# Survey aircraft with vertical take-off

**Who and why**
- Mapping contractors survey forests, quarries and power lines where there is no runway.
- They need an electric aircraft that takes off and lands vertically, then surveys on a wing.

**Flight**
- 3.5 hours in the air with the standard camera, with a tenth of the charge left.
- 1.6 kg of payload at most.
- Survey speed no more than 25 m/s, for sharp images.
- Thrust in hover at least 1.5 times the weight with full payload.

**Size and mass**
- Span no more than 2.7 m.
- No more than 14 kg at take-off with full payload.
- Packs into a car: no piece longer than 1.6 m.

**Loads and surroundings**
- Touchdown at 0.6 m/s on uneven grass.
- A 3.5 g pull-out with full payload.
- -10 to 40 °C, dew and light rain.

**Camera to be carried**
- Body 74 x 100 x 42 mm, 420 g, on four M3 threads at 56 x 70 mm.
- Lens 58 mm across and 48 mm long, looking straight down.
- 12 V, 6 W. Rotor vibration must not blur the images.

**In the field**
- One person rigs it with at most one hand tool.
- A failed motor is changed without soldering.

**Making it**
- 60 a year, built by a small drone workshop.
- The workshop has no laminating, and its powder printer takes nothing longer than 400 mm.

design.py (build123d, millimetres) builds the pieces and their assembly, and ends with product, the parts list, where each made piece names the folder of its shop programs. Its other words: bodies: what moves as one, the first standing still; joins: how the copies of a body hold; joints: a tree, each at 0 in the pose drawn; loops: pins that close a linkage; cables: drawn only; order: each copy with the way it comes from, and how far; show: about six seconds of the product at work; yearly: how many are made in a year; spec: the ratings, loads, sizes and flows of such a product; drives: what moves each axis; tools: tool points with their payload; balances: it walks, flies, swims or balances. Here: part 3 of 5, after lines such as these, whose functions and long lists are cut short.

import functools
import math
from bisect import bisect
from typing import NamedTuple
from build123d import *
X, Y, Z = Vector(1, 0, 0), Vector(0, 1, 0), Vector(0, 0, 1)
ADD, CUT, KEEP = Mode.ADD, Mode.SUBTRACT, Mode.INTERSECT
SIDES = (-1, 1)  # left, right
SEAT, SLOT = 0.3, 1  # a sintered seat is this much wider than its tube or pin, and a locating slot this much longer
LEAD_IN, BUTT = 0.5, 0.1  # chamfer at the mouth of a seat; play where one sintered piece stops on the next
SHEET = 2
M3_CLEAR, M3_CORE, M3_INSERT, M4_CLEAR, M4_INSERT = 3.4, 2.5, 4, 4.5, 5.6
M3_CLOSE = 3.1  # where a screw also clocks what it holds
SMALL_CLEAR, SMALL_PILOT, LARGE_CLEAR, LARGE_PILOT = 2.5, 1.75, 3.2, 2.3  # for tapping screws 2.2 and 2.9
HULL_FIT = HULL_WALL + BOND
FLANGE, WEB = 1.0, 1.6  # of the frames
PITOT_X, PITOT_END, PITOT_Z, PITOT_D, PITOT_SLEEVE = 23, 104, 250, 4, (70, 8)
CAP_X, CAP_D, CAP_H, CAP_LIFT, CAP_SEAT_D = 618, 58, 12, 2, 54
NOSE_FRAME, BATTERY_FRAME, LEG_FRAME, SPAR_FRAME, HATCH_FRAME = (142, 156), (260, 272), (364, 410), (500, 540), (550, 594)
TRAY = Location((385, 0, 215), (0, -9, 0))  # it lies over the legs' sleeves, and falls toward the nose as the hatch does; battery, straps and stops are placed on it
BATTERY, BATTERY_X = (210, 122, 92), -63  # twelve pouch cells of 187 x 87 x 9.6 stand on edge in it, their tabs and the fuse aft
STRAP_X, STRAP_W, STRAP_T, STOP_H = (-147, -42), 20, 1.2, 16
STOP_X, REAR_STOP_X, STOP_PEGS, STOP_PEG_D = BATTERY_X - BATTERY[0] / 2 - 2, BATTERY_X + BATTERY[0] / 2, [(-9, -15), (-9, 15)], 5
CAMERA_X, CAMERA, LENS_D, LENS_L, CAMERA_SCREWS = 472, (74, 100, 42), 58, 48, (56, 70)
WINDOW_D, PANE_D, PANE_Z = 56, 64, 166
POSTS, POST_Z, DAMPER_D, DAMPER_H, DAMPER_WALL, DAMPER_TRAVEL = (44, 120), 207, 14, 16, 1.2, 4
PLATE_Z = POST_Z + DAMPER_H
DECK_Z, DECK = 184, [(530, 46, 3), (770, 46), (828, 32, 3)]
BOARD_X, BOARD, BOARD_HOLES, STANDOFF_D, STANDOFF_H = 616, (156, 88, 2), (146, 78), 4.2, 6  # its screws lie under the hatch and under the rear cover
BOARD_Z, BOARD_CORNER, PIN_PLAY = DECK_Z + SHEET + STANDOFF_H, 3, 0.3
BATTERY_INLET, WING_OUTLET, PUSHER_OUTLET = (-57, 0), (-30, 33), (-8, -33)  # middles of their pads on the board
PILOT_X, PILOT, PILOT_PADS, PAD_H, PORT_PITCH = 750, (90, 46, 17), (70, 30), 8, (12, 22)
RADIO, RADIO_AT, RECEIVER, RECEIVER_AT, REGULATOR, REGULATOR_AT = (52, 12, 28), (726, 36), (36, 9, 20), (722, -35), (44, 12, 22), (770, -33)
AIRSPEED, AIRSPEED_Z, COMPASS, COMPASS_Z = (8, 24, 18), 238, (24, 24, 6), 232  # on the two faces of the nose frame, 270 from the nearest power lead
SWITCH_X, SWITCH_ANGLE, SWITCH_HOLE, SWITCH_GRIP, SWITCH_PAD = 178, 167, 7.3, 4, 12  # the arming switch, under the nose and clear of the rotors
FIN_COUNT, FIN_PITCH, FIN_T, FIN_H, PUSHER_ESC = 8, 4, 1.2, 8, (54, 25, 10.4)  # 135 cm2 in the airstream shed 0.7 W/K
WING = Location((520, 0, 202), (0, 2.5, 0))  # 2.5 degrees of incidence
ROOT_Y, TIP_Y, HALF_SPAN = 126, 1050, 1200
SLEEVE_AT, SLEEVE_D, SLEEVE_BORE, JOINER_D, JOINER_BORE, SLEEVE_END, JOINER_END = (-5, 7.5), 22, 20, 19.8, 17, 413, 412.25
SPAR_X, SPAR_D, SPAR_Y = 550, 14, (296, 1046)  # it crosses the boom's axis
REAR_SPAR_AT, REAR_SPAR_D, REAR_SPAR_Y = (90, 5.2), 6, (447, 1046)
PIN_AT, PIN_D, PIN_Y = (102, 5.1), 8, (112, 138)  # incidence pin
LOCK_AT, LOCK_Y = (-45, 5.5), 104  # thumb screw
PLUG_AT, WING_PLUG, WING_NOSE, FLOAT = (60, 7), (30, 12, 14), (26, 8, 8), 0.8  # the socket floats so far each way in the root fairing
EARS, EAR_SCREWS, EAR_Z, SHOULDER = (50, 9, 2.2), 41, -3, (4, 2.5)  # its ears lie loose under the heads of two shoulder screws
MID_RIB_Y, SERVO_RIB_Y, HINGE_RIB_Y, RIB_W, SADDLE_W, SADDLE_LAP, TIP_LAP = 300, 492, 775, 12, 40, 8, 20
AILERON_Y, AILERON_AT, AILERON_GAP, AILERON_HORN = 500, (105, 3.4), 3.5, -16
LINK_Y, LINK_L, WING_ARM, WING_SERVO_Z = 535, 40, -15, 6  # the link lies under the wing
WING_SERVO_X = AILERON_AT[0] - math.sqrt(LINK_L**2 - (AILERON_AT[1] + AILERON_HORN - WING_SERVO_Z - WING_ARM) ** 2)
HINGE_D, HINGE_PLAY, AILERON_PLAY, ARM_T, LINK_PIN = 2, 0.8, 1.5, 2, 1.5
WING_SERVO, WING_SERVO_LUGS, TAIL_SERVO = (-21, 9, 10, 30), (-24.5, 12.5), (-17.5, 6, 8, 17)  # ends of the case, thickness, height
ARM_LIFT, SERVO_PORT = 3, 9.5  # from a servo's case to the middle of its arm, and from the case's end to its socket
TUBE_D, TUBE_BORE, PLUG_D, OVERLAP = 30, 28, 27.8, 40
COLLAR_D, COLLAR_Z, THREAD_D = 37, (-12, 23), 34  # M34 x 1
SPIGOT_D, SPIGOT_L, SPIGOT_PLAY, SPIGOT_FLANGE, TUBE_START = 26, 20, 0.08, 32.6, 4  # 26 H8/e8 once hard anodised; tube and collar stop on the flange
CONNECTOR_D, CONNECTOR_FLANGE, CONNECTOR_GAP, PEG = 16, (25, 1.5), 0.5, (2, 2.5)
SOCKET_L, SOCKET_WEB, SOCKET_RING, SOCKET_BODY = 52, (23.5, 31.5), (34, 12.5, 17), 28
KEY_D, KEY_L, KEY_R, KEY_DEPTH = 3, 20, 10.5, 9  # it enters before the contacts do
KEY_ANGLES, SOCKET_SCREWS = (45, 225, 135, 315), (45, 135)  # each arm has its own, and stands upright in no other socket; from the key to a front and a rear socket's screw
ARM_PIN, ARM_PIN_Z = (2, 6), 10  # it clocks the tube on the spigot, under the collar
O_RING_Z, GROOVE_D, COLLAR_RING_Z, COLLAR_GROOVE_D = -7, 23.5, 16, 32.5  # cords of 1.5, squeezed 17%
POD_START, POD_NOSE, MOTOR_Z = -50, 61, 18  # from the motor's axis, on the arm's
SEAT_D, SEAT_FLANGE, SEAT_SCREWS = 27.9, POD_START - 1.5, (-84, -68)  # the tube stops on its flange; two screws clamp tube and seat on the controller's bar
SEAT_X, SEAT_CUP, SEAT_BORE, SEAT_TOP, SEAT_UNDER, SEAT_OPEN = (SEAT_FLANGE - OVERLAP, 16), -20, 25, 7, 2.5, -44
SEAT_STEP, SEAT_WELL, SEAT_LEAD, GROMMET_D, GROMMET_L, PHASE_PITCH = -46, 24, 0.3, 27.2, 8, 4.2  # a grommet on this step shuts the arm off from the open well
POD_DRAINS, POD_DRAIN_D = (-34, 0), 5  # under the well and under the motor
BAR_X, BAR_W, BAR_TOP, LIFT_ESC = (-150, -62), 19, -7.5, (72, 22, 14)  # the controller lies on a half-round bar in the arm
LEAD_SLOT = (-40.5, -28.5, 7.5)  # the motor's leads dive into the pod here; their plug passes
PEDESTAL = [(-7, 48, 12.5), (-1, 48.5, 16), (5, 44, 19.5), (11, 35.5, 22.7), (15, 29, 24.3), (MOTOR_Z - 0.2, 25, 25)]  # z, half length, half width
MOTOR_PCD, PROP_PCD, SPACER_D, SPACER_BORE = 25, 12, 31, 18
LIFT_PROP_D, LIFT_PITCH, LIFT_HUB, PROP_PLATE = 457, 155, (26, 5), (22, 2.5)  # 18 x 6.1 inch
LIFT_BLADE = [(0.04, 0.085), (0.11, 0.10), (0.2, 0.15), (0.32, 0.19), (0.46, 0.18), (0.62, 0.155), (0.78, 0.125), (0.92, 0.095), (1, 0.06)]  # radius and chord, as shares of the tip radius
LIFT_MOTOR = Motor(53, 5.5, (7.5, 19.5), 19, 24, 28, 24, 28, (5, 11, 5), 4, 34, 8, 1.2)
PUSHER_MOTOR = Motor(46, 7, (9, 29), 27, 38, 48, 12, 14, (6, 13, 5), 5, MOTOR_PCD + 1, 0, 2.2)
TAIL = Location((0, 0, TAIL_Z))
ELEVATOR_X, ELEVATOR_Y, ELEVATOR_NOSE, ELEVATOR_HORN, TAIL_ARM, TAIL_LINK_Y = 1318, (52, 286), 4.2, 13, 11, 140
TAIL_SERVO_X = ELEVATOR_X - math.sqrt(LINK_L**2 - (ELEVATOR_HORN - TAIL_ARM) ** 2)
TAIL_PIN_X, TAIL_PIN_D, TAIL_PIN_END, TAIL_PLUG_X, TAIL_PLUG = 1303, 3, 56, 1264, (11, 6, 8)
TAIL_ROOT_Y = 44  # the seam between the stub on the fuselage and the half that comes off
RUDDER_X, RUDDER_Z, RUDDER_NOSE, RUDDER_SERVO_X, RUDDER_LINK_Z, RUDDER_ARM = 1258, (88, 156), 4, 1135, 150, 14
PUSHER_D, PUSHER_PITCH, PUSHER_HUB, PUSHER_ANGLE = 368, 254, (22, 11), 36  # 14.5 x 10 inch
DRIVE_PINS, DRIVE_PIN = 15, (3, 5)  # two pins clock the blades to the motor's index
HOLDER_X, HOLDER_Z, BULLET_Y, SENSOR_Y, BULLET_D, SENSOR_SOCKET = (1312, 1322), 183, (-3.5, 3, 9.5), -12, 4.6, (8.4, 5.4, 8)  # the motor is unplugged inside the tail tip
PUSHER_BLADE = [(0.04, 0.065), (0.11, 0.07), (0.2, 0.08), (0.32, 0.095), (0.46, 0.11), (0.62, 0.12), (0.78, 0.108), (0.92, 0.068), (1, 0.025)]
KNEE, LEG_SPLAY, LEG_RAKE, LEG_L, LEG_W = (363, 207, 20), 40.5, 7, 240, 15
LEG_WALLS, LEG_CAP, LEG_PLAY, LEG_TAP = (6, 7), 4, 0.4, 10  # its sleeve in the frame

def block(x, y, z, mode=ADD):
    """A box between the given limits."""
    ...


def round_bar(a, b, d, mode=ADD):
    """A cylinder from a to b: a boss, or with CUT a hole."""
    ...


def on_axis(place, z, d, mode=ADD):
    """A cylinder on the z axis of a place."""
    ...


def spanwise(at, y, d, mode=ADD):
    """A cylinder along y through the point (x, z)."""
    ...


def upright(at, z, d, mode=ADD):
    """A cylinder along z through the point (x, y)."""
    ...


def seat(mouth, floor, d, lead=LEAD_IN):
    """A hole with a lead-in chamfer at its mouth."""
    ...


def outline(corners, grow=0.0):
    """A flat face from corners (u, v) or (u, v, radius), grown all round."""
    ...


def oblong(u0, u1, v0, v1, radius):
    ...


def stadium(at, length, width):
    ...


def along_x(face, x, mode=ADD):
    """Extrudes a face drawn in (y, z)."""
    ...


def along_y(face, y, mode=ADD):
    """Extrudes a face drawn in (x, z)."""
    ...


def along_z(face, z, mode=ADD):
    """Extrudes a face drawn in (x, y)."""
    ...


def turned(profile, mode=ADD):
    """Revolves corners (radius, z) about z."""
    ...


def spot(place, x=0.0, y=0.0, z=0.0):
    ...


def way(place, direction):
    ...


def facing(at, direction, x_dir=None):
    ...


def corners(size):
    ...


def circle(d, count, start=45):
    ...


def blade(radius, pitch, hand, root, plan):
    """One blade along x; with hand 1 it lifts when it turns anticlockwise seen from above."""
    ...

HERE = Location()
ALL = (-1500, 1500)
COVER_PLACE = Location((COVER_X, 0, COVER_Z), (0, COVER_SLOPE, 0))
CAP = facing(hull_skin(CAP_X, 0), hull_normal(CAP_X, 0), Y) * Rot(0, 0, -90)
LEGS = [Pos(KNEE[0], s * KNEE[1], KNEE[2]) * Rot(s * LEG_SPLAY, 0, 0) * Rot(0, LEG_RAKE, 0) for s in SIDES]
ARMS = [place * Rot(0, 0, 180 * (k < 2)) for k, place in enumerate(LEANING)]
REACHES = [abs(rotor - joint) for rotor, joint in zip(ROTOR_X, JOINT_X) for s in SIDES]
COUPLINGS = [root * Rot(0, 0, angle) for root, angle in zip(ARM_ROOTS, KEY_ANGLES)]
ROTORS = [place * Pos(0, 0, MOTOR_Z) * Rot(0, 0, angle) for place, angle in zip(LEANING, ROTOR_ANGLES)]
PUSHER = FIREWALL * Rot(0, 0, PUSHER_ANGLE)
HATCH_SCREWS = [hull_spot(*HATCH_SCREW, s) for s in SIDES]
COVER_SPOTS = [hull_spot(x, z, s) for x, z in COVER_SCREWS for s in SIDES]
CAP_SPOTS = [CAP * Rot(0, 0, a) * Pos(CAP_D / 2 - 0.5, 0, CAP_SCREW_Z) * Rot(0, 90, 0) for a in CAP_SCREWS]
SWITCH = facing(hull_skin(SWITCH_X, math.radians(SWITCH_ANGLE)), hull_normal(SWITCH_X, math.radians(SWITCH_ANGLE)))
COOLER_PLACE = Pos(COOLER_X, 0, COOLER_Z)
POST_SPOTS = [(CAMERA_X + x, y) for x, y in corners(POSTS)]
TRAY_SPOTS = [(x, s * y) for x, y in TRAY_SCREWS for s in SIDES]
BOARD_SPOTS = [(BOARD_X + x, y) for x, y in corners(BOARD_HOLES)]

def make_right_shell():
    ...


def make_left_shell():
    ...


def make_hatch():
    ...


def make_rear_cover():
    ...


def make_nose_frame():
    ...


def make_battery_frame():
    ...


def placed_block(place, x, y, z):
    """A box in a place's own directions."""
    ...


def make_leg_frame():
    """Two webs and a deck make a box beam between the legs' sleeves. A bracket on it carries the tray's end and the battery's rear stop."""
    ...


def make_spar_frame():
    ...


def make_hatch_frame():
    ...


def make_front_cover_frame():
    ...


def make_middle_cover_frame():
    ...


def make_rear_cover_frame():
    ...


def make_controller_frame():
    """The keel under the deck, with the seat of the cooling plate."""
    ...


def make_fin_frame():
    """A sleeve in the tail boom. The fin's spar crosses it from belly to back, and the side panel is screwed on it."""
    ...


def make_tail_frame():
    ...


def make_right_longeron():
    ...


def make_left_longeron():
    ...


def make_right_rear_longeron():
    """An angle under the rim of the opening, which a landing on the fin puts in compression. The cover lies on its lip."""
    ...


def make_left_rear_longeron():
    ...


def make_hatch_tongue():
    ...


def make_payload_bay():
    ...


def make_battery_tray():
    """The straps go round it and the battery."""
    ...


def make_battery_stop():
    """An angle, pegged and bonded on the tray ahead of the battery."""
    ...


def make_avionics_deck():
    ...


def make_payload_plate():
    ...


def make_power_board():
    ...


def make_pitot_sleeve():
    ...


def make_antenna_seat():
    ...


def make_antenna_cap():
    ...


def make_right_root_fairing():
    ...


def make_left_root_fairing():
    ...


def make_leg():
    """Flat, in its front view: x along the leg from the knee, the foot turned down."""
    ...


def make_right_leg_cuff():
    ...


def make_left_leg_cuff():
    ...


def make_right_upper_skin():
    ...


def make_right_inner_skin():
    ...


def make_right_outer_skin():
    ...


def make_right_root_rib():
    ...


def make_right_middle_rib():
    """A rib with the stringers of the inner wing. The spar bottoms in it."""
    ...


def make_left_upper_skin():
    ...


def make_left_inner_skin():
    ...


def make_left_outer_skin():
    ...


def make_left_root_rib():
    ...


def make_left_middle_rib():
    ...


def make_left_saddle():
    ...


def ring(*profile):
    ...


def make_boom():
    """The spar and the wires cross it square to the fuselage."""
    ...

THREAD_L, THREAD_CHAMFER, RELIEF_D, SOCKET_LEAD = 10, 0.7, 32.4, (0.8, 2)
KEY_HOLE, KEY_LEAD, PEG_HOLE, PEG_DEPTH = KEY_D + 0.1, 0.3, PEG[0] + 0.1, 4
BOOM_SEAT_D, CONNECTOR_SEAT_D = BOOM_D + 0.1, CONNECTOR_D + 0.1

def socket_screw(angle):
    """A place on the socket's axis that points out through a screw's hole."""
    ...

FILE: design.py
def make_coupling_socket():
    r, bore, ring_r, (floor, back) = THREAD_D / 2, SPIGOT_D / 2, SOCKET_RING[0] / 2, SOCKET_WEB
    boom, body, hole = BOOM_SEAT_D / 2, SOCKET_BODY / 2, CONNECTOR_SEAT_D / 2
    with BuildPart() as socket:
        turned([(bore + SOCKET_LEAD[0], 0), (r - THREAD_CHAMFER, 0), (r, -THREAD_CHAMFER), (r, -THREAD_L), (RELIEF_D / 2, -THREAD_L), (RELIEF_D / 2, -SOCKET_RING[1]),
                (ring_r, -SOCKET_RING[1]), (ring_r, -SOCKET_RING[2]), (body, -SOCKET_RING[2]), (body, 0.3 - SOCKET_L), (body - 0.3, -SOCKET_L), (boom + 0.3, -SOCKET_L),
                (boom, 0.3 - SOCKET_L), (boom, -back), (hole, -back), (hole, -floor), (bore, -floor), (bore, -SOCKET_LEAD[1])])
        seat((KEY_R, 0, -floor), (KEY_R, 0, -back), KEY_HOLE, KEY_LEAD)
        upright((-KEY_R, 0), (-floor - PEG_DEPTH, -floor), PEG_HOLE, CUT)
        for angle in SOCKET_SCREWS:
            on_axis(socket_screw(angle), (0, body), 3, CUT)
    return socket.part


SPIGOT_END, SPIGOT_BORE, SPIGOT_FLOOR, GROOVE_W = TUBE_START + OVERLAP, 25, 2, 2


def make_coupling_spigot():
    r, flange, plug, hole = (SPIGOT_D - SPIGOT_PLAY) / 2, SPIGOT_FLANGE / 2, PLUG_D / 2, CONNECTOR_SEAT_D / 2
    with BuildPart() as spigot:
        turned([(hole, -SPIGOT_L), (r - 0.5, -SPIGOT_L), (r, 0.5 - SPIGOT_L), (r, O_RING_Z - GROOVE_W / 2), (GROOVE_D / 2, O_RING_Z - GROOVE_W / 2),
                (GROOVE_D / 2, O_RING_Z + GROOVE_W / 2), (r, O_RING_Z + GROOVE_W / 2), (r, 0), (flange, 0), (flange, TUBE_START), (plug, TUBE_START),
                (plug, SPIGOT_END - 0.5), (plug - 0.5, SPIGOT_END), (SPIGOT_BORE / 2, SPIGOT_END), (SPIGOT_BORE / 2, SPIGOT_FLOOR), (hole, SPIGOT_FLOOR)])
        upright((KEY_R, 0), (-SPIGOT_L, KEY_DEPTH - SPIGOT_L), KEY_D + 0.05, CUT)
        round_bar((0, 0, ARM_PIN_Z), (0, plug, ARM_PIN_Z), ARM_PIN[0] + 0.05, CUT)
    return spigot.part


COLLAR_BORES, COLLAR_CHAMFERS, COLLAR_THREAD_END = (THREAD_D + 0.4, TUBE_D + 0.4), (0.6, 1.2), 1  # relief, skirt


def make_collar():
    """Knurled, and captive on the arm. It slides back, so that key and contacts are home before its thread starts.
    The ring in its skirt drags on the tube, and keeps it from shaking loose."""
    r, thread, (relief, skirt), (z0, z1), (small, large) = COLLAR_D / 2, THREAD_D / 2, (d / 2 for d in COLLAR_BORES), COLLAR_Z, COLLAR_CHAMFERS
    groove = [(skirt, COLLAR_RING_Z + GROOVE_W / 2), (COLLAR_GROOVE_D / 2, COLLAR_RING_Z + GROOVE_W / 2), (COLLAR_GROOVE_D / 2, COLLAR_RING_Z - GROOVE_W / 2), (skirt, COLLAR_RING_Z - GROOVE_W / 2)]
    return ring((thread + 0.3, z0), (r - small, z0), (r, z0 + small), (r, z1 - large), (r - large, z1), (skirt + LEAD_IN, z1), (skirt, z1 - LEAD_IN), *groove, (skirt, TUBE_START),
                (relief, TUBE_START), (relief, COLLAR_THREAD_END), (thread, COLLAR_THREAD_END), (thread, z0 + 0.3))


SEAT_FLOOR, PROP_PLATE_CHAMFER, PROP_HOLE = 4, 0.8, 3.2

def make_motor_seat():
    """A cup that is screwed in the arm, a drained well for the motor's leads, and a tongue under the motor. It lies along x."""
    r, flange, bore, (x0, x1) = SEAT_D / 2, TUBE_D / 2, SEAT_BORE / 2, SEAT_X
    with BuildPart() as cup:
        revolve(outline([(SEAT_CUP, 0), (x1, 0), (x1, r - LEAD_IN), (x1 - LEAD_IN, r), (POD_START, r), (POD_START, flange), (SEAT_FLANGE, flange), (SEAT_FLANGE, r),
                         (x0 + LEAD_IN, r), (x0, r - LEAD_IN), (x0, bore + SEAT_LEAD), (x0 + SEAT_LEAD, bore),
                         (SEAT_STEP, bore), (SEAT_STEP, SEAT_WELL / 2), (SEAT_CUP, SEAT_WELL / 2)]), Axis.X)
        block((SEAT_OPEN, 50), ALL, (SEAT_TOP, 50), CUT)
        block((SEAT_CUP + SEAT_FLOOR, 50), ALL, (-50, SEAT_UNDER), CUT)
        for at in circle(MOTOR_PCD, 4):
            upright(at, (0, 20), M3_CLEAR, CUT)
        for x in SEAT_SCREWS:
            upright((x, 0), (-20, 0), M3_CLOSE, CUT)
        upright((POD_DRAINS[0], 0), (-20, 0), POD_DRAIN_D, CUT)
    return cup.part


BAR_R = SEAT_BORE / 2 - 0.03


def make_controller_bar():
    """The nut of the seat's two screws. They draw its round back into the seat, which so takes the controller's heat. It lies along x."""
    with BuildPart() as bar:
        round_bar((BAR_X[0], 0, 0), (BAR_X[1], 0, 0), 2 * BAR_R)
        block(ALL, (-BAR_W / 2, BAR_W / 2), (-20, BAR_TOP), KEEP)
        for x in SEAT_SCREWS:
            upright((x, 0), (-20, 0), 3, CUT)
    return bar.part


def make_motor_spacer():
    high, r = MOTOR_Z - SEAT_TOP, SPACER_D / 2
    with BuildPart() as spacer:
        turned([(SPACER_BORE / 2, 0), (r, 0), (r, high - 0.3), (r - 0.3, high), (SPACER_BORE / 2, high)])
        for at in circle(MOTOR_PCD, 4):
            upright(at, (0, high), M3_CLEAR, CUT)
    return spacer.part


def make_propeller_plate():
    r, high = PROP_PLATE[0] / 2, PROP_PLATE[1]
    with BuildPart() as washer:
        turned([(0, 0), (r, 0), (r, high - PROP_PLATE_CHAMFER), (r - PROP_PLATE_CHAMFER, high), (0, high)])
        for at in circle(PROP_PCD, 2, 0):
            upright(at, (0, high), PROP_HOLE, CUT)
    return washer.part


def make_motor_fairing():
    def pedestal(less):
        return Solid.make_loft([Wire(Edge.make_ellipse(a - 2 * less + 0.01, b - less, Plane.XY.offset(z))) for z, a, b in PEDESTAL[1 if less else 0:-1 if less else None]])

    bore = (SEAT_D + SEAT) / 2
    with BuildPart() as fairing:
        with BuildSketch() as profile:
            with BuildLine():
                curve = Spline((POD_START, TUBE_D / 2 + 0.1), (-22, 15.7), (8, 16), (32, 14.3), (50, 9.8), (POD_NOSE, 0), tangents=((1, 0), (0, -1)))
                Polyline(curve @ 1, (POD_START, 0), curve @ 0)
            make_face()
        revolve(profile.sketch, Axis.X)
        add(pedestal(0))
        add(pedestal(1.5), mode=CUT)
        revolve(outline([(POD_START, 0), (52, 0), (52, 5), (36, 11.8), (20, bore), (POD_START, bore)]), Axis.X, mode=CUT)
        upright((0, 0), (10, 30), SPACER_D + 0.6, CUT)
        along_z(outline(oblong(*LEAD_SLOT[:2], -LEAD_SLOT[2], LEAD_SLOT[2], 2)), (10, 30), CUT)
        for at in circle(MOTOR_PCD, 4):  # for the driver; they also cool the pod
            upright(at, (-30, -2), 6.2, CUT)
        for x in POD_DRAINS:
            upright((x, 0), (-30, -2), POD_DRAIN_D + 0.5, CUT)
    return fairing.part


# ================================================================ bought: fasteners; the head bears on z = 0
def shank(d, length, point=0.0):
    tip = [(0.2, -length), (d / 2, point - length)] if point else [(0.38 * d, -length), (d / 2, 0.12 * d - length)]
    return [(0, -length), *tip, (d / 2, 0)]


def key_socket(top, flats, depth):
    with BuildSketch() as hexagon:
        RegularPolygon(flats / 2, 6, major_radius=False)
    along_z(hexagon.sketch.face(), (top - depth, top), CUT)


def make_cap_screw(length):
    with BuildPart() as screw:
        turned([*shank(3, length), (2.75, 0), (2.75, 2.7), (2.5, 3), (0, 3)])
        key_socket(3, 2.5, 1.65)
    return screw.part


def make_button_screw(length):
    with BuildPart() as screw:
        turned([*shank(3, length), (2.85, 0), (2.85, 0.4), (2.2, 1.2), (1.3, 1.65), (0, 1.65)])
        key_socket(1.65, 2, 1.1)
    return screw.part


def make_tapping_screw(d, length):
    r, high = 0.95 * d, 0.83 * d
    with BuildPart() as screw:
        turned([*shank(d, length, 0.8 * d), (r, 0), (r, high, 0.55 * d), (0, high)])
        for a, b in ((0.45 * d, 0.11 * d), (0.11 * d, 0.45 * d)):
            block((-a, a), (-b, b), (high / 2, high), CUT)
    return screw.part


def make_shoulder_screw():
    """DIN 923 M3; its shoulder bears on z = 0."""
    r, high = SHOULDER[0] / 2, SHOULDER[1]
    with BuildPart() as screw:
        turned([*shank(3, 4.5), (r, 0), (r, high), (3.5, high), (3.5, high + 1.8, 0.5), (0, high + 1.8)])
        block(ALL, (-0.4, 0.4), (high + 0.9, 10), CUT)
    return screw.part


def make_thumb_screw(d, length):
    """DIN 653: the knurled head is 4 d across."""
    r, high = 2 * d, d - 0.5
    return ring(*shank(d, length), (r - 0.4, 0), (r, 0.4), (r, high - 0.4), (r - 0.4, high), (0, high))


def tube(d, bore, z):
    return ring((bore / 2, z[0]), (d / 2, z[0]), (d / 2, z[1]), (bore / 2, z[1]))


def cut_tube(d, bore, z):
    """Cut to length, its ends chamfered."""
    with BuildPart() as part:
        add(tube(d, bore, z))
        chamfer(part.edges().filter_by(GeomType.CIRCLE), 0.3)
    return part.part


def make_arm_tube(reach, key):
    """Drilled for the two screws at the motor seat, and right through for the spigot's pin, which takes one side in a left arm and the other in a right one."""
    with BuildPart() as arm:
        add(cut_tube(TUBE_D, TUBE_BORE, (TUBE_START, reach + SEAT_FLANGE)))
        on_axis(Rot(0, 0, key) * facing((0, 0, ARM_PIN_Z), Y), (-TUBE_D, TUBE_D), ARM_PIN[0] + 0.05, CUT)
        for x in SEAT_SCREWS:
            round_bar((0, 0, reach + x), (TUBE_D, 0, reach + x), M3_CLOSE, CUT)
    return arm.part


def pin(d, length):
    r, edge = d / 2, d / 10
    return ring((0, 0), (r - edge, 0), (r, edge), (r, length - edge), (r - edge, length), (0, length))


def make_nut(d, flats, high):
    with BuildPart() as nut:
        with BuildSketch():
            RegularPolygon(flats / 2, 6, major_radius=False)
            Circle(d / 2, mode=CUT)
        extrude(amount=high)
    return nut.part


def make_lock_nut():
    with BuildPart() as nut:
        add(make_nut(6, 10, 5.2))
        turned([(3, 5.2), (4.7, 5.2), (4.7, 7, 0.7), (3, 7)])
    return nut.part


def make_o_ring(bore):
    with BuildPart() as seal:
        Torus((bore + 1.5) / 2, 1.5 / 2)
    return seal.part


# ================================================================ bought: motors and propellers
MAGNET_T, AIR_GAP, CLIP_Z, PILOT_D = 1.8, 0.4, (0.6, 1.3), 4
BASE_VENT, BASE_WINDOW = 7, (11, 2)  # a window's width and sill
STUD_D, STUD_L, WASHER_T = 6, PUSHER_HUB[1] + 11, 1.6  # the pusher's M6 shaft end


def bearing_heights(motor):
    return CLIP_Z[1] + 0.2, motor.stack[1] - motor.bearing[2]


def make_motor_base(motor):
    r, bore, (low, high), wide = motor.d / 2 - 0.5, motor.bearing[1] / 2, bearing_heights(motor), motor.bearing[2]
    with BuildPart() as base:
        turned([(bore, 0), (r - 1.5, 0), (r, 1.5), (r, motor.base), (bore + 3, motor.base), (bore + 3, motor.stack[0]), (bore + 2, motor.stack[0]), (bore + 2, motor.stack[1]),
                (bore, motor.stack[1]), (bore, high), (bore - 1, high), (bore - 1, low + wide), (bore, low + wide)])
        for at in circle(MOTOR_PCD, 4):
            upright(at, (0, motor.base), 3, CUT)
        for at in circle(motor.vents, 4, 0):  # cooling air, between the screws; the pusher's leads leave through them
            upright(at, (0, motor.base), BASE_VENT, CUT)
        for k in range(motor.windows):  # scallops round the rim; a lift motor's leads leave through one
            add(placed_block(Rot(0, 0, 360 * k / motor.windows), (r - 9, r + 1), (-BASE_WINDOW[0] / 2, BASE_WINDOW[0] / 2), (BASE_WINDOW[1], motor.base)), mode=CUT)
    return base.part


def make_motor_winding(motor):
    """Laminated teeth, each in its coil."""
    r, hub, (z0, z1) = motor.d / 2 - motor.wall - MAGNET_T - AIR_GAP, motor.bearing[1] / 2 + 2, motor.stack
    root = 0.62 * r
    coil, shoe = 0.88 * root * math.tan(math.pi / motor.teeth), 0.7 * r * math.tan(math.pi / motor.teeth)
    with BuildPart() as stator:
        upright((0, 0), (z0, z1), 2 * root + 1)
        with PolarLocations(0, motor.teeth):
            block((root, r - 1.8), (-coil, coil), (z0 - 1.3, z1 + 1.3))
            block((r - 1.8, math.sqrt(r**2 - shoe**2)), (-shoe, shoe), (z0, z1))
        upright((0, 0), (z0, z1), 2 * hub, CUT)
    return stator.part


def make_motor_can(motor):
    r = motor.d / 2 - motor.wall
    half = 0.75 * r * math.tan(math.pi / motor.magnets)
    with BuildPart() as can:
        with PolarLocations(0, motor.magnets):
            block((r - MAGNET_T, r + 0.1), (-half, half), (motor.stack[0], min(motor.stack[1], motor.can)))
        turned([(r, motor.base + 0.7), (r + motor.wall, motor.base + 0.7), (r + motor.wall, motor.can), (r, motor.can)])
    return can.part


def motor_bell(motor, hub_d):
    """The bell with its shaft, which the clip holds in the bearings."""
    r, shaft, top, roof = motor.d / 2, motor.bearing[0] / 2, motor.stack[1], motor.stack[1] + 2.5
    turned([(0, 0.1), (shaft, 0.1), (shaft, CLIP_Z[0]), (motor.clip / 2, CLIP_Z[0]), (motor.clip / 2, CLIP_Z[1]), (shaft, CLIP_Z[1]), (shaft, top), (shaft + 0.9, top),
            (shaft + 0.9, roof), (r - motor.wall, roof), (r - motor.wall, motor.can), (r, motor.can), (r, motor.bell - 2.2), (r - 3, motor.bell), (hub_d / 2, motor.bell),
            (hub_d / 2, motor.hub), (0, motor.hub)])
    for at in circle((motor.d + hub_d) / 2 - 2, 6, 0):  # cooling air
        upright(at, (roof - 1, motor.bell + 1), (motor.d - hub_d) / 2 - 6, CUT)


def make_lift_bell():
    with BuildPart() as bell:
        motor_bell(LIFT_MOTOR, PROP_PLATE[0])
        upright((0, 0), (LIFT_MOTOR.hub, LIFT_MOTOR.hub + 3), PILOT_D)
        for at in circle(PROP_PCD, 2, 0):
            upright(at, (LIFT_MOTOR.hub - 6, LIFT_MOTOR.hub), 3, CUT)
    return bell.part


def make_pusher_bell():
    with BuildPart() as bell:
        motor_bell(PUSHER_MOTOR, PUSHER_HUB[0] - 2)
        block(ALL, ALL, (PUSHER_MOTOR.bell, 100), CUT)
    return bell.part


def make_pusher_hub():
    """The motor's propeller driver, with its stud and two drive pins."""
    face = PUSHER_MOTOR.hub
    with BuildPart() as hub:
        upright((0, 0), (PUSHER_MOTOR.bell, face), PUSHER_HUB[0] - 2)
        upright((0, 0), (face, face + STUD_L), STUD_D)
        for at in circle(DRIVE_PINS, 2, 0):
            add(pin(*DRIVE_PIN).moved(Pos(*at, face - DRIVE_PIN[0] / 10)))
    return hub.part


def make_inner_ring(motor):
    d, outside, wide = motor.bearing
    return tube(d + 0.31 * (outside - d), d, (0, wide))


def make_outer_ring(motor):
    """With its balls and shields."""
    d, outside, wide = motor.bearing
    return tube(outside, d + 0.34 * (outside - d), (0, wide))


def make_motor_clip(motor):
    with BuildPart() as clip:
        add(tube(2 * motor.clip + 1, motor.clip, CLIP_Z))
        block((0, 10), (-0.42 * motor.clip, 0.42 * motor.clip), (0, 2), CUT)
    return clip.part


def propeller(d, pitch, hand, hub, plan):
    one = blade(d / 2, pitch, hand, hub[1], plan)
    upright((0, 0), (0, hub[1]), hub[0])
    add([one, one.rotate(Axis.Z, 180)])
    for z in ((-10, 0), (hub[1], 20)):
        upright((0, 0), z, hub[0] + 1, CUT)


def make_lift_propeller(hand):
    with BuildPart() as prop:
        propeller(LIFT_PROP_D, LIFT_PITCH, hand, LIFT_HUB, LIFT_BLADE)
        upright((0, 0), (0, LIFT_HUB[1]), PILOT_D + 0.05, CUT)
        for at in circle(PROP_PCD, 2, 0):
            upright(at, (0, LIFT_HUB[1]), PROP_HOLE, CUT)
    return prop.part


def make_pusher_propeller():
    with BuildPart() as prop:
        propeller(PUSHER_D, PUSHER_PITCH, -1, PUSHER_HUB, PUSHER_BLADE)
        upright((0, 0), (0, PUSHER_HUB[1]), STUD_D + 0.1, CUT)
        for at in circle(DRIVE_PINS, 2, 0):
            upright(at, (PUSHER_HUB[1] - DRIVE_PIN[1] - 1, PUSHER_HUB[1]), DRIVE_PIN[0] + 0.1, CUT)
    return prop.part


# ================================================================ bought: controllers, and the plugs on the leads
class LeadPlug(NamedTuple):
    """Its section, and how far it enters its socket and stands out of it."""

    section: tuple
    enters: float
    proud: float


SIGNAL_PLUG, SMALL_PLUG, DRIVE_PLUG = LeadPlug((10.5, 4), 4, 4), LeadPlug((6, 3), 4, 3), LeadPlug((14, 5), 5, 6)


def keyed(kind):
    """Two corners are cut, so that a plug enters one way only."""
    w, h = (size / 2 for size in kind.section)
    return outline([(-w, -h), (w, -h), (w, h - 1), (w - 1, h), (1 - w, h), (-w, h - 1)])


def port(kind, place):
    """A socket in a unit's case; the place's z axis points out."""
    extrude(place * keyed(kind), kind.enters, dir=-way(place, Z), mode=CUT)


def make_lead_plug(kind):
    with BuildPart() as plug:
        along_z(keyed(kind), (-kind.enters, kind.proud))
        chamfer(plug.faces().sort_by(Axis.Z)[0].edges(), 0.3)
    return plug.part


LIFT_ESC_PLACE = Pos(SEAT_X[0] - 1.5 - LIFT_ESC[0] / 2, 0, BAR_TOP)  # just clear of the seat
LIFT_ESC_PORTS = [facing((s * LIFT_ESC[0] / 2, 0, LIFT_ESC[2] / 2), X * s, Y) for s in SIDES]  # supply, phases
PUSHER_ESC_PORTS = [facing((s * PUSHER_ESC[0] / 2, y, PUSHER_ESC[2] / 2), X * s, Y) for s, y in ((-1, 0), (1, -4.5), (1, 7.5))]  # supply, phases, index sensor


def make_lift_controller():
    with BuildPart() as esc:
        add(case(LIFT_ESC, 2))
        for place in LIFT_ESC_PORTS:
            port(DRIVE_PLUG, place)
    return esc.part


def make_lead_grommet():
    """Slit, so that it goes over leads that have their plug on. The seat's bore squeezes it shut on them. It lies along x, and is drawn unsqueezed."""
    with BuildPart() as grommet:
        round_bar((-GROMMET_L, 0, 0), (0, 0, 0), GROMMET_D)
        chamfer(grommet.edges(), 1.5)
        for k in (-1, 0, 1):
            round_bar((-GROMMET_L, k * PHASE_PITCH, 0), (0, k * PHASE_PITCH, 0), 3, CUT)
    return grommet.part


def make_pusher_controller():
    with BuildPart() as esc:
        add(case(PUSHER_ESC, 1))
        for kind, place in zip((DRIVE_PLUG, DRIVE_PLUG, SMALL_PLUG), PUSHER_ESC_PORTS):
            port(kind, place)
    return esc.part


# ================================================================ bought: servos and links; z is the output's axis, 0 the middle of its arm
SERVO_SHAFT, CLEVIS_L, ROD_GRIP, ROD_NUT = 4, 15, 6, (2, 4, 1.6)


def servo_port(size):
    return facing((size[0] + SERVO_PORT, 0, -ARM_LIFT - size[3]), -Z, X)


def servo_case(size):
    along_z(outline(oblong(size[0], size[1], -size[2] / 2, size[2] / 2, 1)), (-ARM_LIFT - size[3], -ARM_LIFT))
    upright((0, 0), (-ARM_LIFT - 6, 0), SERVO_SHAFT + 0.1, CUT)
    port(SMALL_PLUG, servo_port(size))


def make_wing_servo():
    z = -ARM_LIFT - WING_SERVO[3] / 2
    with BuildPart() as case:
        along_y(stadium((sum(WING_SERVO_LUGS) / 2, z), WING_SERVO_LUGS[1] - WING_SERVO_LUGS[0] + 6, 6), (-1, 1))
        servo_case(WING_SERVO)
        for x in WING_SERVO_LUGS:
            spanwise((x, z), (-1, 1), SMALL_CLEAR, CUT)
    return case.part


def make_tail_servo():
    with BuildPart() as case:
        servo_case(TAIL_SERVO)
    return case.part


def make_servo_arm(reach):
    with BuildPart() as arm:
        along_z(outline([(0, -2.9), (reach + 2, -1.9, 1.8), (reach + 2, 1.9, 1.8), (0, 2.9)]), (-ARM_T / 2, ARM_T / 2))
        upright((0, 0), (0.3 - ARM_LIFT, ARM_T / 2 + 0.6), 6.4)
        upright((0, 0), (-ARM_LIFT - 5.9, 0), SERVO_SHAFT)
        upright((reach, 0), (-2, 2), LINK_PIN + 0.03, CUT)
    return arm.part


def make_clevis():
    """Its pin lies on z, its rod along x."""
    with BuildPart() as clevis:
        along_z(outline([(-2.2, -2, 1.9), (9, -2), (9, 2), (-2.2, 2, 1.9)]), (-2.4, 2.4))
        round_bar((9, 0, 0), (CLEVIS_L, 0, 0), 3.8)
        block((-3, 7), ALL, (-ARM_T / 2 - 0.15, ARM_T / 2 + 0.15), CUT)
        upright((0, 0), (-3, 3), LINK_PIN, CUT)
        round_bar((7, 0, 0), (CLEVIS_L, 0, 0), 2, CUT)
    return clevis.part


def make_push_rod(link):
    return ring(*shank(2, link - 2 * (CLEVIS_L - ROD_GRIP)), (0, 0))


# ================================================================ bought: connectors; they mate on z = 0, the plug above. The live half is always the socket
class Connector(NamedTuple):
    section: tuple
    socket: float
    plug: float
    pins: list  # x, y, diameter
    reach: float
    tail: float = 0  # across the solder ends of a half that stands on the board
    keys: list = []  # x, y, diameter and length of a peg on the plug, which enters before the poles do


# The power poles come first, minus before plus; the signal poles or a key lie off centre, so that a half can't mate turned round
ARM_CONNECTOR = Connector((CONNECTOR_D, CONNECTOR_D), 14, 14, [(4, 0, 3.5), (-4, 0, 3.5), (1.3, 4.8, 1.2), (-1.3, 4.8, 1.2)], 7)
WING_CONNECTOR = Connector(WING_PLUG[:2], WING_PLUG[2], WING_PLUG[2], [(-9, 0, 4), (9, 0, 4), *((x, y, 1.2) for y in (-1, 2.5) for x in (-3, 0, 3))], 6)
TAIL_CONNECTOR = Connector(TAIL_PLUG[:2], TAIL_PLUG[2], TAIL_PLUG[2], [(x, 0, 1) for x in (-2.5, 0, 2.5)], 4)
BATTERY_CONNECTOR = Connector((34, 16), 18, 15, [(-8.5, 0, 8), (8.5, 0, 8)], 12, 8, [(0, 4, 4, 14)])
XT60 = Connector((15.6, 8), 12, 9, [(-3.6, 0, 3.5), (3.6, 0, 3.5)], 7, 4.2)
BULLET = Connector((BULLET_D, BULLET_D), 14, 8, [(0, 0, 3.5)], 7)  # one for each phase, so that they pass the firewall's vent in turn
SOLDER_PINS = 3.5  # under a half that stands on the board


def connector_body(kind, z):
    if kind.section[0] == kind.section[1]:
        upright((0, 0), z, kind.section[0])
    else:
        along_z(stadium((0, 0), *kind.section), z)


def make_socket(kind, tails=0):
    with BuildPart() as socket:
        connector_body(kind, (-kind.socket, 0))
        for *at, d in kind.pins:
            upright(at, (-kind.reach - 0.5, 0), d, CUT)
            if tails:
                upright(at, (-kind.socket - tails, -kind.socket), kind.tail)
        for *at, d, length in kind.keys:
            upright(at, (-length - 0.5, 0), d + 0.2, CUT)
    return socket.part


def make_plug(kind, tails=0):
    with BuildPart() as plug:
        connector_body(kind, (0, kind.plug))
        for *at, d in kind.pins:
            upright(at, (-kind.reach, kind.plug + tails), d)
        for *at, d, length in kind.keys:
            upright(at, (-length, 0), d)
    return plug.part


def make_wing_socket():
    """It floats on two shoulder screws. Its nose finds the plug's shroud before the contacts meet, and takes it along when the wing moves in its play."""
    long, wide, nose = WING_NOSE
    with BuildPart() as socket:
        connector_body(WING_CONNECTOR, (-WING_CONNECTOR.socket, 0))
        along_z(stadium((0, 0), long, wide), (0, nose))
        chamfer(socket.faces().sort_by(Axis.Z)[-1].edges(), 0.6)
        along_z(stadium((0, 0), *EARS[:2]), (EAR_Z - EARS[2], EAR_Z))
        for at in circle(EAR_SCREWS, 2, 0):
            upright(at, (EAR_Z - EARS[2], EAR_Z), SHOULDER[0] + 2 * FLOAT, CUT)
        for *at, d in WING_CONNECTOR.pins:
            upright(at, (nose - WING_CONNECTOR.reach - 0.5, nose), d, CUT)
    return socket.part


def make_wing_plug():
    long, wide, nose = WING_NOSE
    with BuildPart() as plug:
        connector_body(WING_CONNECTOR, (0, WING_CONNECTOR.plug))
        along_z(stadium((0, 0), long + 0.05, wide + 0.05), (0, nose + 0.2), CUT)
        chamfer(plug.faces().sort_by(Axis.Z)[0].inner_wires()[0].edges(), FLOAT)
        for *at, d in WING_CONNECTOR.pins:
            upright(at, (nose - WING_CONNECTOR.reach, nose + 1), d)
    return plug.part


def make_sensor_socket():
    with BuildPart() as socket:
        add(case(SENSOR_SOCKET, 0.6))
        port(SMALL_PLUG, Pos(0, 0, SENSOR_SOCKET[2]))
    return socket.part


def arm_half(half, z, play):
    """A flange stops it in its seat; the key pin passes through the notch."""
    add(half)
    upright((0, 0), z, CONNECTOR_FLANGE[0])
    along_z(stadium((KEY_R + 2, 0), KEY_D + play + 4, KEY_D + play), z, CUT)


def make_arm_plug():
    """The key pin clocks it."""
    with BuildPart() as plug:
        arm_half(make_plug(ARM_CONNECTOR), (0, CONNECTOR_FLANGE[1]), 0.05)
    return plug.part


def make_arm_socket():
    """A peg clocks it."""
    back = -CONNECTOR_FLANGE[1]
    with BuildPart() as socket:
        arm_half(make_socket(ARM_CONNECTOR), (back, 0), 0.6)
        upright((-KEY_R, 0), (back - PEG[1], back), PEG[0])
        for *at, d in ARM_CONNECTOR.pins:
            upright(at, (back, 0), d, CUT)
    return socket.part


# ================================================================ bought: supply, avionics and payload
BATTERY_EDGE, GNSS, HOSE_D, NIPPLE_L = 5, (32, 32, 8), 2, 4
SWITCH_L, BATTERY_LEADS = 19, 58
CAMERA_PORT = facing((CAMERA[0] / 2, -20, 30), X, Y)
PILOT_LEADS = ("left wing", "right wing", "camera", "supply", "satellites", "airspeed", "receiver", "arming", "regulator", "radio", "rudder", "pusher", "left elevator", "right elevator")
PILOT_PORTS = {name: Pos(PORT_PITCH[0] * (k // 2 - 3), PORT_PITCH[1] * (k % 2 - 0.5), PILOT[2]) * Rot(0, 0, 90) for k, name in enumerate(PILOT_LEADS)}  # two rows on its top


def case(size, edge):
    """A unit's case, standing on z = 0."""
    with BuildPart() as unit:
        along_z(outline(oblong(-size[0] / 2, size[0] / 2, -size[1] / 2, size[1] / 2, edge)), (0, size[2]))
        chamfer(unit.faces().sort_by(Axis.Z)[-1].edges(), edge / 3)
    return unit.part


def make_autopilot():
    with BuildPart() as unit:
        add(case(PILOT, 4))
        for place in PILOT_PORTS.values():
            port(SIGNAL_PLUG, place)
    return unit.part


def make_battery():
    long, wide, high = BATTERY
    with BuildPart() as pack:
        along_x(outline(oblong(-wide / 2, wide / 2, 0, high, BATTERY_EDGE)), (-long / 2, long / 2))
        for end in (0, -1):
            chamfer(pack.faces().sort_by(Axis.X)[end].edges(), 2)
    return pack.part


def make_strap():
    half, top = BATTERY[1] / 2, BATTERY[2]
    loop = [(-half, -SHEET), (half, -SHEET), (half, top, BATTERY_EDGE), (-half, top, BATTERY_EDGE)]
    with BuildPart() as strap:
        along_x(outline(loop, STRAP_T), (-STRAP_W / 2, STRAP_W / 2))
        along_x(outline(loop), (-STRAP_W, STRAP_W), CUT)
    return strap.part


def make_airspeed_sensor():
    """Its back is stuck on the nose frame; the two nipples point forward."""
    deep, wide, high = AIRSPEED
    with BuildPart() as sensor:
        along_x(outline(oblong(-wide / 2, wide / 2, -high / 2, high / 2, 2)), (-deep, 0))
        for s in SIDES:
            round_bar((-deep - NIPPLE_L, s * 3, 6), (-deep, s * 3, 6), 1.6)
    return sensor.part


def make_pitot():
    long, r = PITOT_END - PITOT_X, PITOT_D / 2
    with BuildPart() as probe:
        turned([(0.6, 0), (1.1, 0), (r, 2.5), (r, long), (0, long), (0, 12), (0.6, 12)])
        for s in SIDES:
            upright((s * 1.1, 0), (long, long + NIPPLE_L), 1.4)
    return probe.part


def make_switch():
    with BuildPart() as switch:
        turned([(0, -14), (4.75, -14), (4.75, -SWITCH_GRIP), (3.5, -SWITCH_GRIP), (3.5, 3), (2.5, 3), (2.5, 5.5, 0.8), (0, 5.5)])
        for x in ((-3, -1), (1, 3)):
            block(x, (-0.3, 0.3), (-SWITCH_L, -14))
    return switch.part


def make_standoff():
    """Its knurled shank broaches itself into the deck; the knurl is drawn at the size of the hole."""
    return ring((1.5, -1.5), (STANDOFF_D / 2, -1.5), (STANDOFF_D / 2, 0), (2.8, 0), (2.8, STANDOFF_H), (1.5, STANDOFF_H))


def make_damper():
    """A hollow ball of soft silicone, with an M3 stud below and an M3 thread above; their bosses meet at the end of its travel.
    Four of them carry the camera at 26 Hz, a third of the rotors' speed in hover."""
    end, belly, middle, low, high = 5, DAMPER_D / 2 + 0.7, DAMPER_H / 2, (DAMPER_H - DAMPER_TRAVEL) / 2, (DAMPER_H + DAMPER_TRAVEL) / 2
    outside = [(end, 0), (end, 2), (belly, middle, 6), (end, DAMPER_H - 2), (end, DAMPER_H)]
    inside = [(end - DAMPER_WALL, DAMPER_H - 2), (belly - DAMPER_WALL, middle, 6 - DAMPER_WALL), (end - DAMPER_WALL, 2)]
    return ring(*shank(3, 6), *outside, (1.5, DAMPER_H), (1.5, high), (2.8, high), (2.8, DAMPER_H - 2), *inside, (2.8, 2), (2.8, low), (0, low))


def make_camera():
    """It stands on the payload plate and looks down through it."""
    r = LENS_D / 2
    with BuildPart() as camera:
        add(case(CAMERA, 6))
        turned([(0, 0), (r, 0), (r, -12), (r - 1.5, -12), (r - 1.5, -30), (r, -30), (r, -LENS_L), (r - 5, -LENS_L), (r - 9, 3 - LENS_L), (0, 2 - LENS_L)])
        for at in corners(CAMERA_SCREWS):
            upright(at, (0, 6), 3, CUT)
        port(SIGNAL_PLUG, CAMERA_PORT)
    return camera.part


# ================================================================ places of the fittings; pairs are (left, right)
def mirrored(point, side):
    x, y, z = point
    return Vector(x, side * y, z)


def spanned(place, at, y):
    """Left and right, with z pointing outboard."""
    return [place * facing((at[0], s * y, at[1]), Y * s, X) for s in SIDES]


def beneath(place, spots, side):
    """Screws that go in from below at (x, y, z)."""
    return [place * facing(mirrored(at, side), -Z) for at in spots]


def on_board(at, high, angle=0):
    return Pos(BOARD_X + at[0], at[1], BOARD_Z + BOARD[2] + high) * Rot(0, 0, angle)


class Surface(NamedTuple):
    """A control surface: its hinge, its servo's output, and the pins of the link between them."""

    name: str
    hinge: Vector
    servo: Location
    arm_pin: Vector
    horn_pin: Vector
    throw: float

    @property
    def axis(self):
        return way(self.servo, Z)

    @property
    def arm(self):
        return facing(self.servo.position, self.axis, self.arm_pin - self.servo.position)

    @property
    def clevises(self):
        return [facing(a, self.axis, b - a) for a, b in ((self.arm_pin, self.horn_pin), (self.horn_pin, self.arm_pin))]

    @property
    def rod(self):
        return self.clevises[0] * facing((CLEVIS_L - ROD_GRIP, 0, 0), -X)


def level_surfaces(name, place, hinge, servo, y, arm, reach, throw):
    return [Surface(f"{side} {name}", spot(place, hinge[0], s * y, hinge[1]), output, spot(place, servo[0], s * y, servo[1] + arm), spot(place, hinge[0], s * y, hinge[1] + reach), throw)
            for s, side, output in zip(SIDES, ("left", "right"), spanned(place, servo, y))]


AILERONS = level_surfaces("aileron", WING, AILERON_AT, (WING_SERVO_X, WING_SERVO_Z), LINK_Y, WING_ARM, AILERON_HORN, 20)
ELEVATORS = level_surfaces("elevator", TAIL, (ELEVATOR_X, 0), (TAIL_SERVO_X, 0), TAIL_LINK_Y, -TAIL_ARM, -ELEVATOR_HORN, 25)
RUDDER = Surface("rudder", Vector(RUDDER_X, 0, RUDDER_LINK_Z), Pos(RUDDER_SERVO_X, 0, RUDDER_LINK_Z), *(Vector(x, -RUDDER_ARM, RUDDER_LINK_Z) for x in (RUDDER_SERVO_X, RUDDER_X)), 25)
SURFACES = [*AILERONS, *ELEVATORS, RUDDER]
RUDDER_LINK_L, RUDDER_SLEEVE = RUDDER_X - RUDDER_SERVO_X, (-97, -8)
AILERON_WIRE, ELEVATOR_WIRE, RUDDER_WIRE = (SERVO_RIB_Y - 9, 1146), (TAIL_ROOT_Y + 1.5, ELEVATOR_Y[1] + 10), (RUDDER_Z[0] - 8, 164)
WING_JOINTS, TAIL_JOINTS = spanned(WING, PLUG_AT, ROOT_Y), spanned(TAIL, (TAIL_PLUG_X, 0), TAIL_ROOT_Y)
ARM_JOINTS, ARM_SOCKETS = ([place * Pos(0, 0, -SPIGOT_L - CONNECTOR_FLANGE[1] - gap) for place in COUPLINGS] for gap in (0, CONNECTOR_GAP))
BATTERY_JOINT = on_board(BATTERY_INLET, BATTERY_CONNECTOR.plug) * Rot(180, 0, 0)
OUTLETS = [on_board((WING_OUTLET[0], s * WING_OUTLET[1]), XT60.socket) for s in SIDES] + [on_board(PUSHER_OUTLET, XT60.socket)]
LEG_PLACES = [leg * facing((0, 0, 0), X * -s, Z) for s, leg in zip(SIDES, LEGS)]
CAMERA_Z, PILOT_Z = PLATE_Z + SHEET, DECK_Z + SHEET + PAD_H
EAR_SPOTS = [joint * Pos(*at, EAR_Z - SHOULDER[1]) for joint in WING_JOINTS for at in circle(EAR_SCREWS, 2, 0)]
BULLET_JOINTS, SENSOR_JOINT = [facing((HOLDER_X[0] + BULLET.socket, y, HOLDER_Z), X, Y) for y in BULLET_Y], facing((HOLDER_X[1], SENSOR_Y, HOLDER_Z), X, Y)
COMPASS_PLACE = facing((NOSE_FRAME[0] + WEB, 0, COMPASS_Z), X, Y)
HUBS = [rotor * Pos(0, 0, LIFT_MOTOR.hub) for rotor in ROTORS]
PUSHER_END = PUSHER * Pos(0, 0, PUSHER_MOTOR.hub + PUSHER_HUB[1])
PILOT_PLACE, CAMERA_PLACE, BATTERY_PLACE = Pos(PILOT_X, 0, PILOT_Z), Pos(CAMERA_X, 0, CAMERA_Z), TRAY * Pos(BATTERY_X, 0, SHEET)
SIGNAL_PLUGS = [*(PILOT_PLACE * place for place in PILOT_PORTS.values()), CAMERA_PLACE * CAMERA_PORT]
SUPPLY_PLUGS, PHASE_PLUGS = ([*(arm * LIFT_ESC_PLACE * LIFT_ESC_PORTS[k] for arm in ARMS), COOLER_PLACE * PUSHER_ESC_PORTS[k]] for k in (0, 1))
SMALL_PLUGS = [*(surface.servo * servo_port(size) for surface, size in zip(SURFACES, 2 * [WING_SERVO] + 3 * [TAIL_SERVO])), COOLER_PLACE * PUSHER_ESC_PORTS[2], SENSOR_JOINT]


def bearing_places(places, motor):
    return [place * Pos(0, 0, z) for place in places for z in bearing_heights(motor)]


def under_skin(place):
    return place * Pos(0, 0, -HULL_FIT - 0.3)


# ================================================================ assembly
if __name__ == "__main__":
    button_6, button_8, button_12, cap_8, cap_12, cap_20 = *map(make_button_screw, (6, 8, 12)), *map(make_cap_screw, (8, 12, 20))
    small_screw, large_screw, insert = make_tapping_screw(2.2, 6.5), make_tapping_screw(2.9, 9.5), tube(M3_INSERT, 3, (-4, 0))
    leg, boom, strap, damper = make_leg(), make_boom(), make_strap(), make_damper()
    socket, spigot, collar, o_ring, collar_ring, key_pin = make_coupling_socket(), make_coupling_spigot(), make_collar(), make_o_ring(23), make_o_ring(TUBE_D), pin(KEY_D, KEY_L)
    front_arm, rear_arm, arm_pin = *map(make_arm_tube, REACHES[::2], KEY_ANGLES[::2]), pin(*ARM_PIN)
    motor_seat, spacer, fairing, prop_plate, lift_esc = make_motor_seat(), make_motor_spacer(), make_motor_fairing(), make_propeller_plate(), make_lift_controller()
    base, winding, can, clip, bell = *(make(LIFT_MOTOR) for make in (make_motor_base, make_motor_winding, make_motor_can, make_motor_clip)), make_lift_bell()
    inner, outer, pusher_inner, pusher_outer = (make(motor) for motor in (LIFT_MOTOR, PUSHER_MOTOR) for make in (make_inner_ring, make_outer_ring))
    clockwise, anticlockwise = map(make_lift_propeller, SIDES)

    wing_sleeve, incidence_pin = cut_tube(SLEEVE_D, SLEEVE_BORE, (0.5, SLEEVE_END - ROOT_Y)), pin(PIN_D, PIN_Y[1] - PIN_Y[0])
    spar, rear_spar = cut_tube(SPAR_D, SPAR_D - 2, SPAR_Y), cut_tube(REAR_SPAR_D, REAR_SPAR_D - 2, REAR_SPAR_Y)
    aileron_wire, elevator_wire, rudder_wire = (pin(HINGE_D, b - a) for a, b in (AILERON_WIRE, ELEVATOR_WIRE, RUDDER_WIRE))
    wing_servo, tail_servo, wing_arm, tail_arm = make_wing_servo(), make_tail_servo(), make_servo_arm(-WING_ARM), make_servo_arm(TAIL_ARM)
    clevis, push_rod, rod_nut, link_pin = make_clevis(), make_push_rod(LINK_L), make_nut(*ROD_NUT), pin(LINK_PIN, 5)
    bullet_socket, bullet_plug, tail_socket, tail_plug = (make(kind) for kind in (BULLET, TAIL_CONNECTOR) for make in (make_socket, make_plug))
    wing_socket, wing_plug, shoulder_screw, controller_bar, grommet = make_wing_socket(), make_wing_plug(), make_shoulder_screw(), make_controller_bar(), make_lead_grommet()
    arm_socket, arm_plug, signal_plug, small_plug, drive_plug = make_arm_socket(), make_arm_plug(), *map(make_lead_plug, (SIGNAL_PLUG, SMALL_PLUG, DRIVE_PLUG))
    outlet, power_plug = make_socket(XT60, SOLDER_PINS), make_plug(XT60)
    wing_insert, wing_screw, tail_screw, payload_screw = tube(M4_INSERT, 4, (-8, 0)), make_thumb_screw(4, 30), make_thumb_screw(3, 10), make_thumb_screw(3, 6)
    standoff, pad = make_standoff(), case((12, 12, PAD_H), 1.5)
    assembly = Compound(children=[
        HERE * make_right_shell(),  # Right shell-1
        HERE * make_left_shell(),  # Left shell-1
        HERE * make_hatch(),  # Hatch-1
        HERE * make_hatch_tongue(),  # Hatch tongue-1
        COVER_PLACE * make_rear_cover(),  # Rear cover-1
        HERE * make_nose_frame(),  # Nose frame-1
        HERE * make_battery_frame(),  # Battery frame-1
        HERE * make_leg_frame(),  # Leg frame-1
        HERE * make_payload_bay(),  # Payload bay-1
        HERE * make_spar_frame(),  # Spar frame-1
        HERE * make_hatch_frame(),  # Hatch frame-1
        HERE * make_front_cover_frame(),  # Front cover frame-1
        HERE * make_middle_cover_frame(),  # Middle cover frame-1
        HERE * make_rear_cover_frame(),  # Rear cover frame-1
        HERE * make_controller_frame(),  # Controller frame-1
        HERE * make_fin_frame(),  # Fin frame-1
        HERE * make_tail_frame(),  # Tail frame-1
        HERE * make_left_longeron(),  # Left longeron-1
        HERE * make_right_longeron(),  # Right longeron-1
        HERE * make_left_rear_longeron(),  # Left rear longeron-1
        HERE * make_right_rear_longeron(),  # Right rear longeron-1
        *[place * button_6 for place in HATCH_SCREWS + COVER_SPOTS],  # Hatch screw, locking patch
        *[place * insert for place in [*map(under_skin, HATCH_SCREWS + COVER_SPOTS), *(Pos(*at, POST_Z) for at in POST_SPOTS), *EAR_SPOTS]],  # Insert
        TRAY * make_battery_tray(),  # Battery tray-1
        *[TRAY * Pos(*at, SHEET) * large_screw for at in TRAY_SPOTS],  # Tray screw
        TRAY * Pos(STOP_X, 0, SHEET) * make_battery_stop(),  # Battery stop-1
        BATTERY_PLACE * make_battery(),  # Battery-1
        *[TRAY * Pos(x, 0, SHEET) * strap for x in STRAP_X],  # Battery strap
        Pos(0, 0, DECK_Z) * make_avionics_deck(),  # Avionics deck-1
        *[Pos(*at, DECK_Z + SHEET) * standoff for at in BOARD_SPOTS],  # Standoff
        Pos(BOARD_X, 0, BOARD_Z) * make_power_board(),  # Power board-1
        *[Pos(*at, BOARD_Z + BOARD[2]) * button_6 for at in BOARD_SPOTS],  # Board screw, thread lock
        BATTERY_JOINT * make_socket(BATTERY_CONNECTOR),  # Battery socket-1
        BATTERY_JOINT * make_plug(BATTERY_CONNECTOR, SOLDER_PINS),  # Battery plug-1
        *[place * outlet for place in OUTLETS],  # Power outlet
        *[place * power_plug for place in OUTLETS],  # Power plug
        *[Pos(PILOT_X + x, y, DECK_Z + SHEET) * pad for x, y in corners(PILOT_PADS)],  # Damping pad
        PILOT_PLACE * make_autopilot(),  # Autopilot-1
        Pos(*RADIO_AT, DECK_Z + SHEET) * case(RADIO, 2),  # Telemetry radio-1
        Pos(*RECEIVER_AT, DECK_Z + SHEET) * case(RECEIVER, 2),  # Receiver-1
        Pos(*REGULATOR_AT, DECK_Z + SHEET) * case(REGULATOR, 2),  # Servo regulator-1
        *[place * signal_plug for place in SIGNAL_PLUGS],  # Signal plug
        *[place * small_plug for place in SMALL_PLUGS],  # Small plug
        *[place * drive_plug for place in SUPPLY_PLUGS],  # Controller plug
        *[place * drive_plug for place in PHASE_PLUGS],  # Phase plug
        *[place * bullet_socket for place in BULLET_JOINTS],  # Bullet socket
        *[place * bullet_plug for place in BULLET_JOINTS],  # Bullet plug
        SENSOR_JOINT * Pos(0, 0, -SENSOR_SOCKET[2]) * make_sensor_socket(),  # Sensor socket-1
        SWITCH * make_switch(),  # Arming switch-1
        SWITCH * make_nut(7, 10, 1.8),  # Switch nut-1
        COMPASS_PLACE * case(COMPASS, 2),  # Compass-1
        Pos(NOSE_FRAME[0], 0, AIRSPEED_Z) * make_airspeed_sensor(),  # Airspeed sensor-1
        HERE * make_pitot_sleeve(),  # Pitot sleeve-1
        facing((PITOT_X, 0, PITOT_Z), X, Y) * make_pitot(),  # Pitot tube-1
        CAP * make_antenna_seat(),  # Antenna seat-1
        CAP * Pos(0, 0, CAP_LIFT) * case(GNSS, 4),  # Satellite receiver-1
        CAP * make_antenna_cap(),  # Antenna cap-1
        *[place * small_screw for place in CAP_SPOTS],  # Cap screw
        Pos(CAMERA_X, 0, PANE_Z) * tube(PANE_D, 0, (0, 2)),  # Window-1
        *[Pos(*at, POST_Z) * damper for at in POST_SPOTS],  # Damper
        Pos(CAMERA_X, 0, PLATE_Z) * make_payload_plate(),  # Payload plate-1
        *[Pos(*at, CAMERA_Z) * payload_screw for at in POST_SPOTS],  # Payload thumb screw
        CAMERA_PLACE * make_camera(),  # Camera-1
        *[facing((CAMERA_X + x, y, PLATE_Z), -Z) * button_6 for x, y in corners(CAMERA_SCREWS)],  # Camera screw
        *[place * leg for place in LEG_PLACES],  # Leg
        *[place * Pos(0, 0, LEG_L + LEG_CAP) * cap_12 for place in LEGS],  # Leg screw, thread lock
        LEGS[0] * make_left_leg_cuff(),  # Left leg cuff-1
        LEGS[1] * make_right_leg_cuff(),  # Right leg cuff-1
        WING * make_left_root_fairing(),  # Left root fairing-1
        WING * make_right_root_fairing(),  # Right root fairing-1
        spanned(WING, SLEEVE_AT, 0)[1] * cut_tube(SLEEVE_D, SLEEVE_BORE, (0.5 - ROOT_Y, ROOT_Y - 0.5)),  # Centre sleeve-1
        spanned(WING, SLEEVE_AT, 0)[1] * cut_tube(JOINER_D, JOINER_BORE, (-JOINER_END, JOINER_END)),  # Wing joiner-1
        *[place * wing_socket for place in WING_JOINTS],  # Wing socket
        *[place * wing_plug for place in WING_JOINTS],  # Wing plug
        *[place * shoulder_screw for place in EAR_SPOTS],  # Wing socket screw, locking patch
        *[place * Rot(180, 0, 0) * wing_screw for place in spanned(WING, LOCK_AT, LOCK_Y)],  # Wing thumb screw
        *[place * Rot(180, 0, 0) * wing_insert for place in spanned(WING, LOCK_AT, ROOT_Y)],  # Wing insert
        WING * make_left_upper_skin(),  # Left upper skin-1
        WING * make_right_upper_skin(),  # Right upper skin-1
        WING * make_left_inner_skin(),  # Left inner skin-1
        WING * make_right_inner_skin(),  # Right inner skin-1
        WING * make_left_outer_skin(),  # Left outer skin-1
        WING * make_right_outer_skin(),  # Right outer skin-1
        WING * make_left_root_rib(),  # Left root rib-1
        WING * make_right_root_rib(),  # Right root rib-1
        WING * make_left_middle_rib(),  # Left middle rib-1
        WING * make_right_middle_rib(),  # Right middle rib-1
        WING * make_left_saddle(),  # Left saddle-1
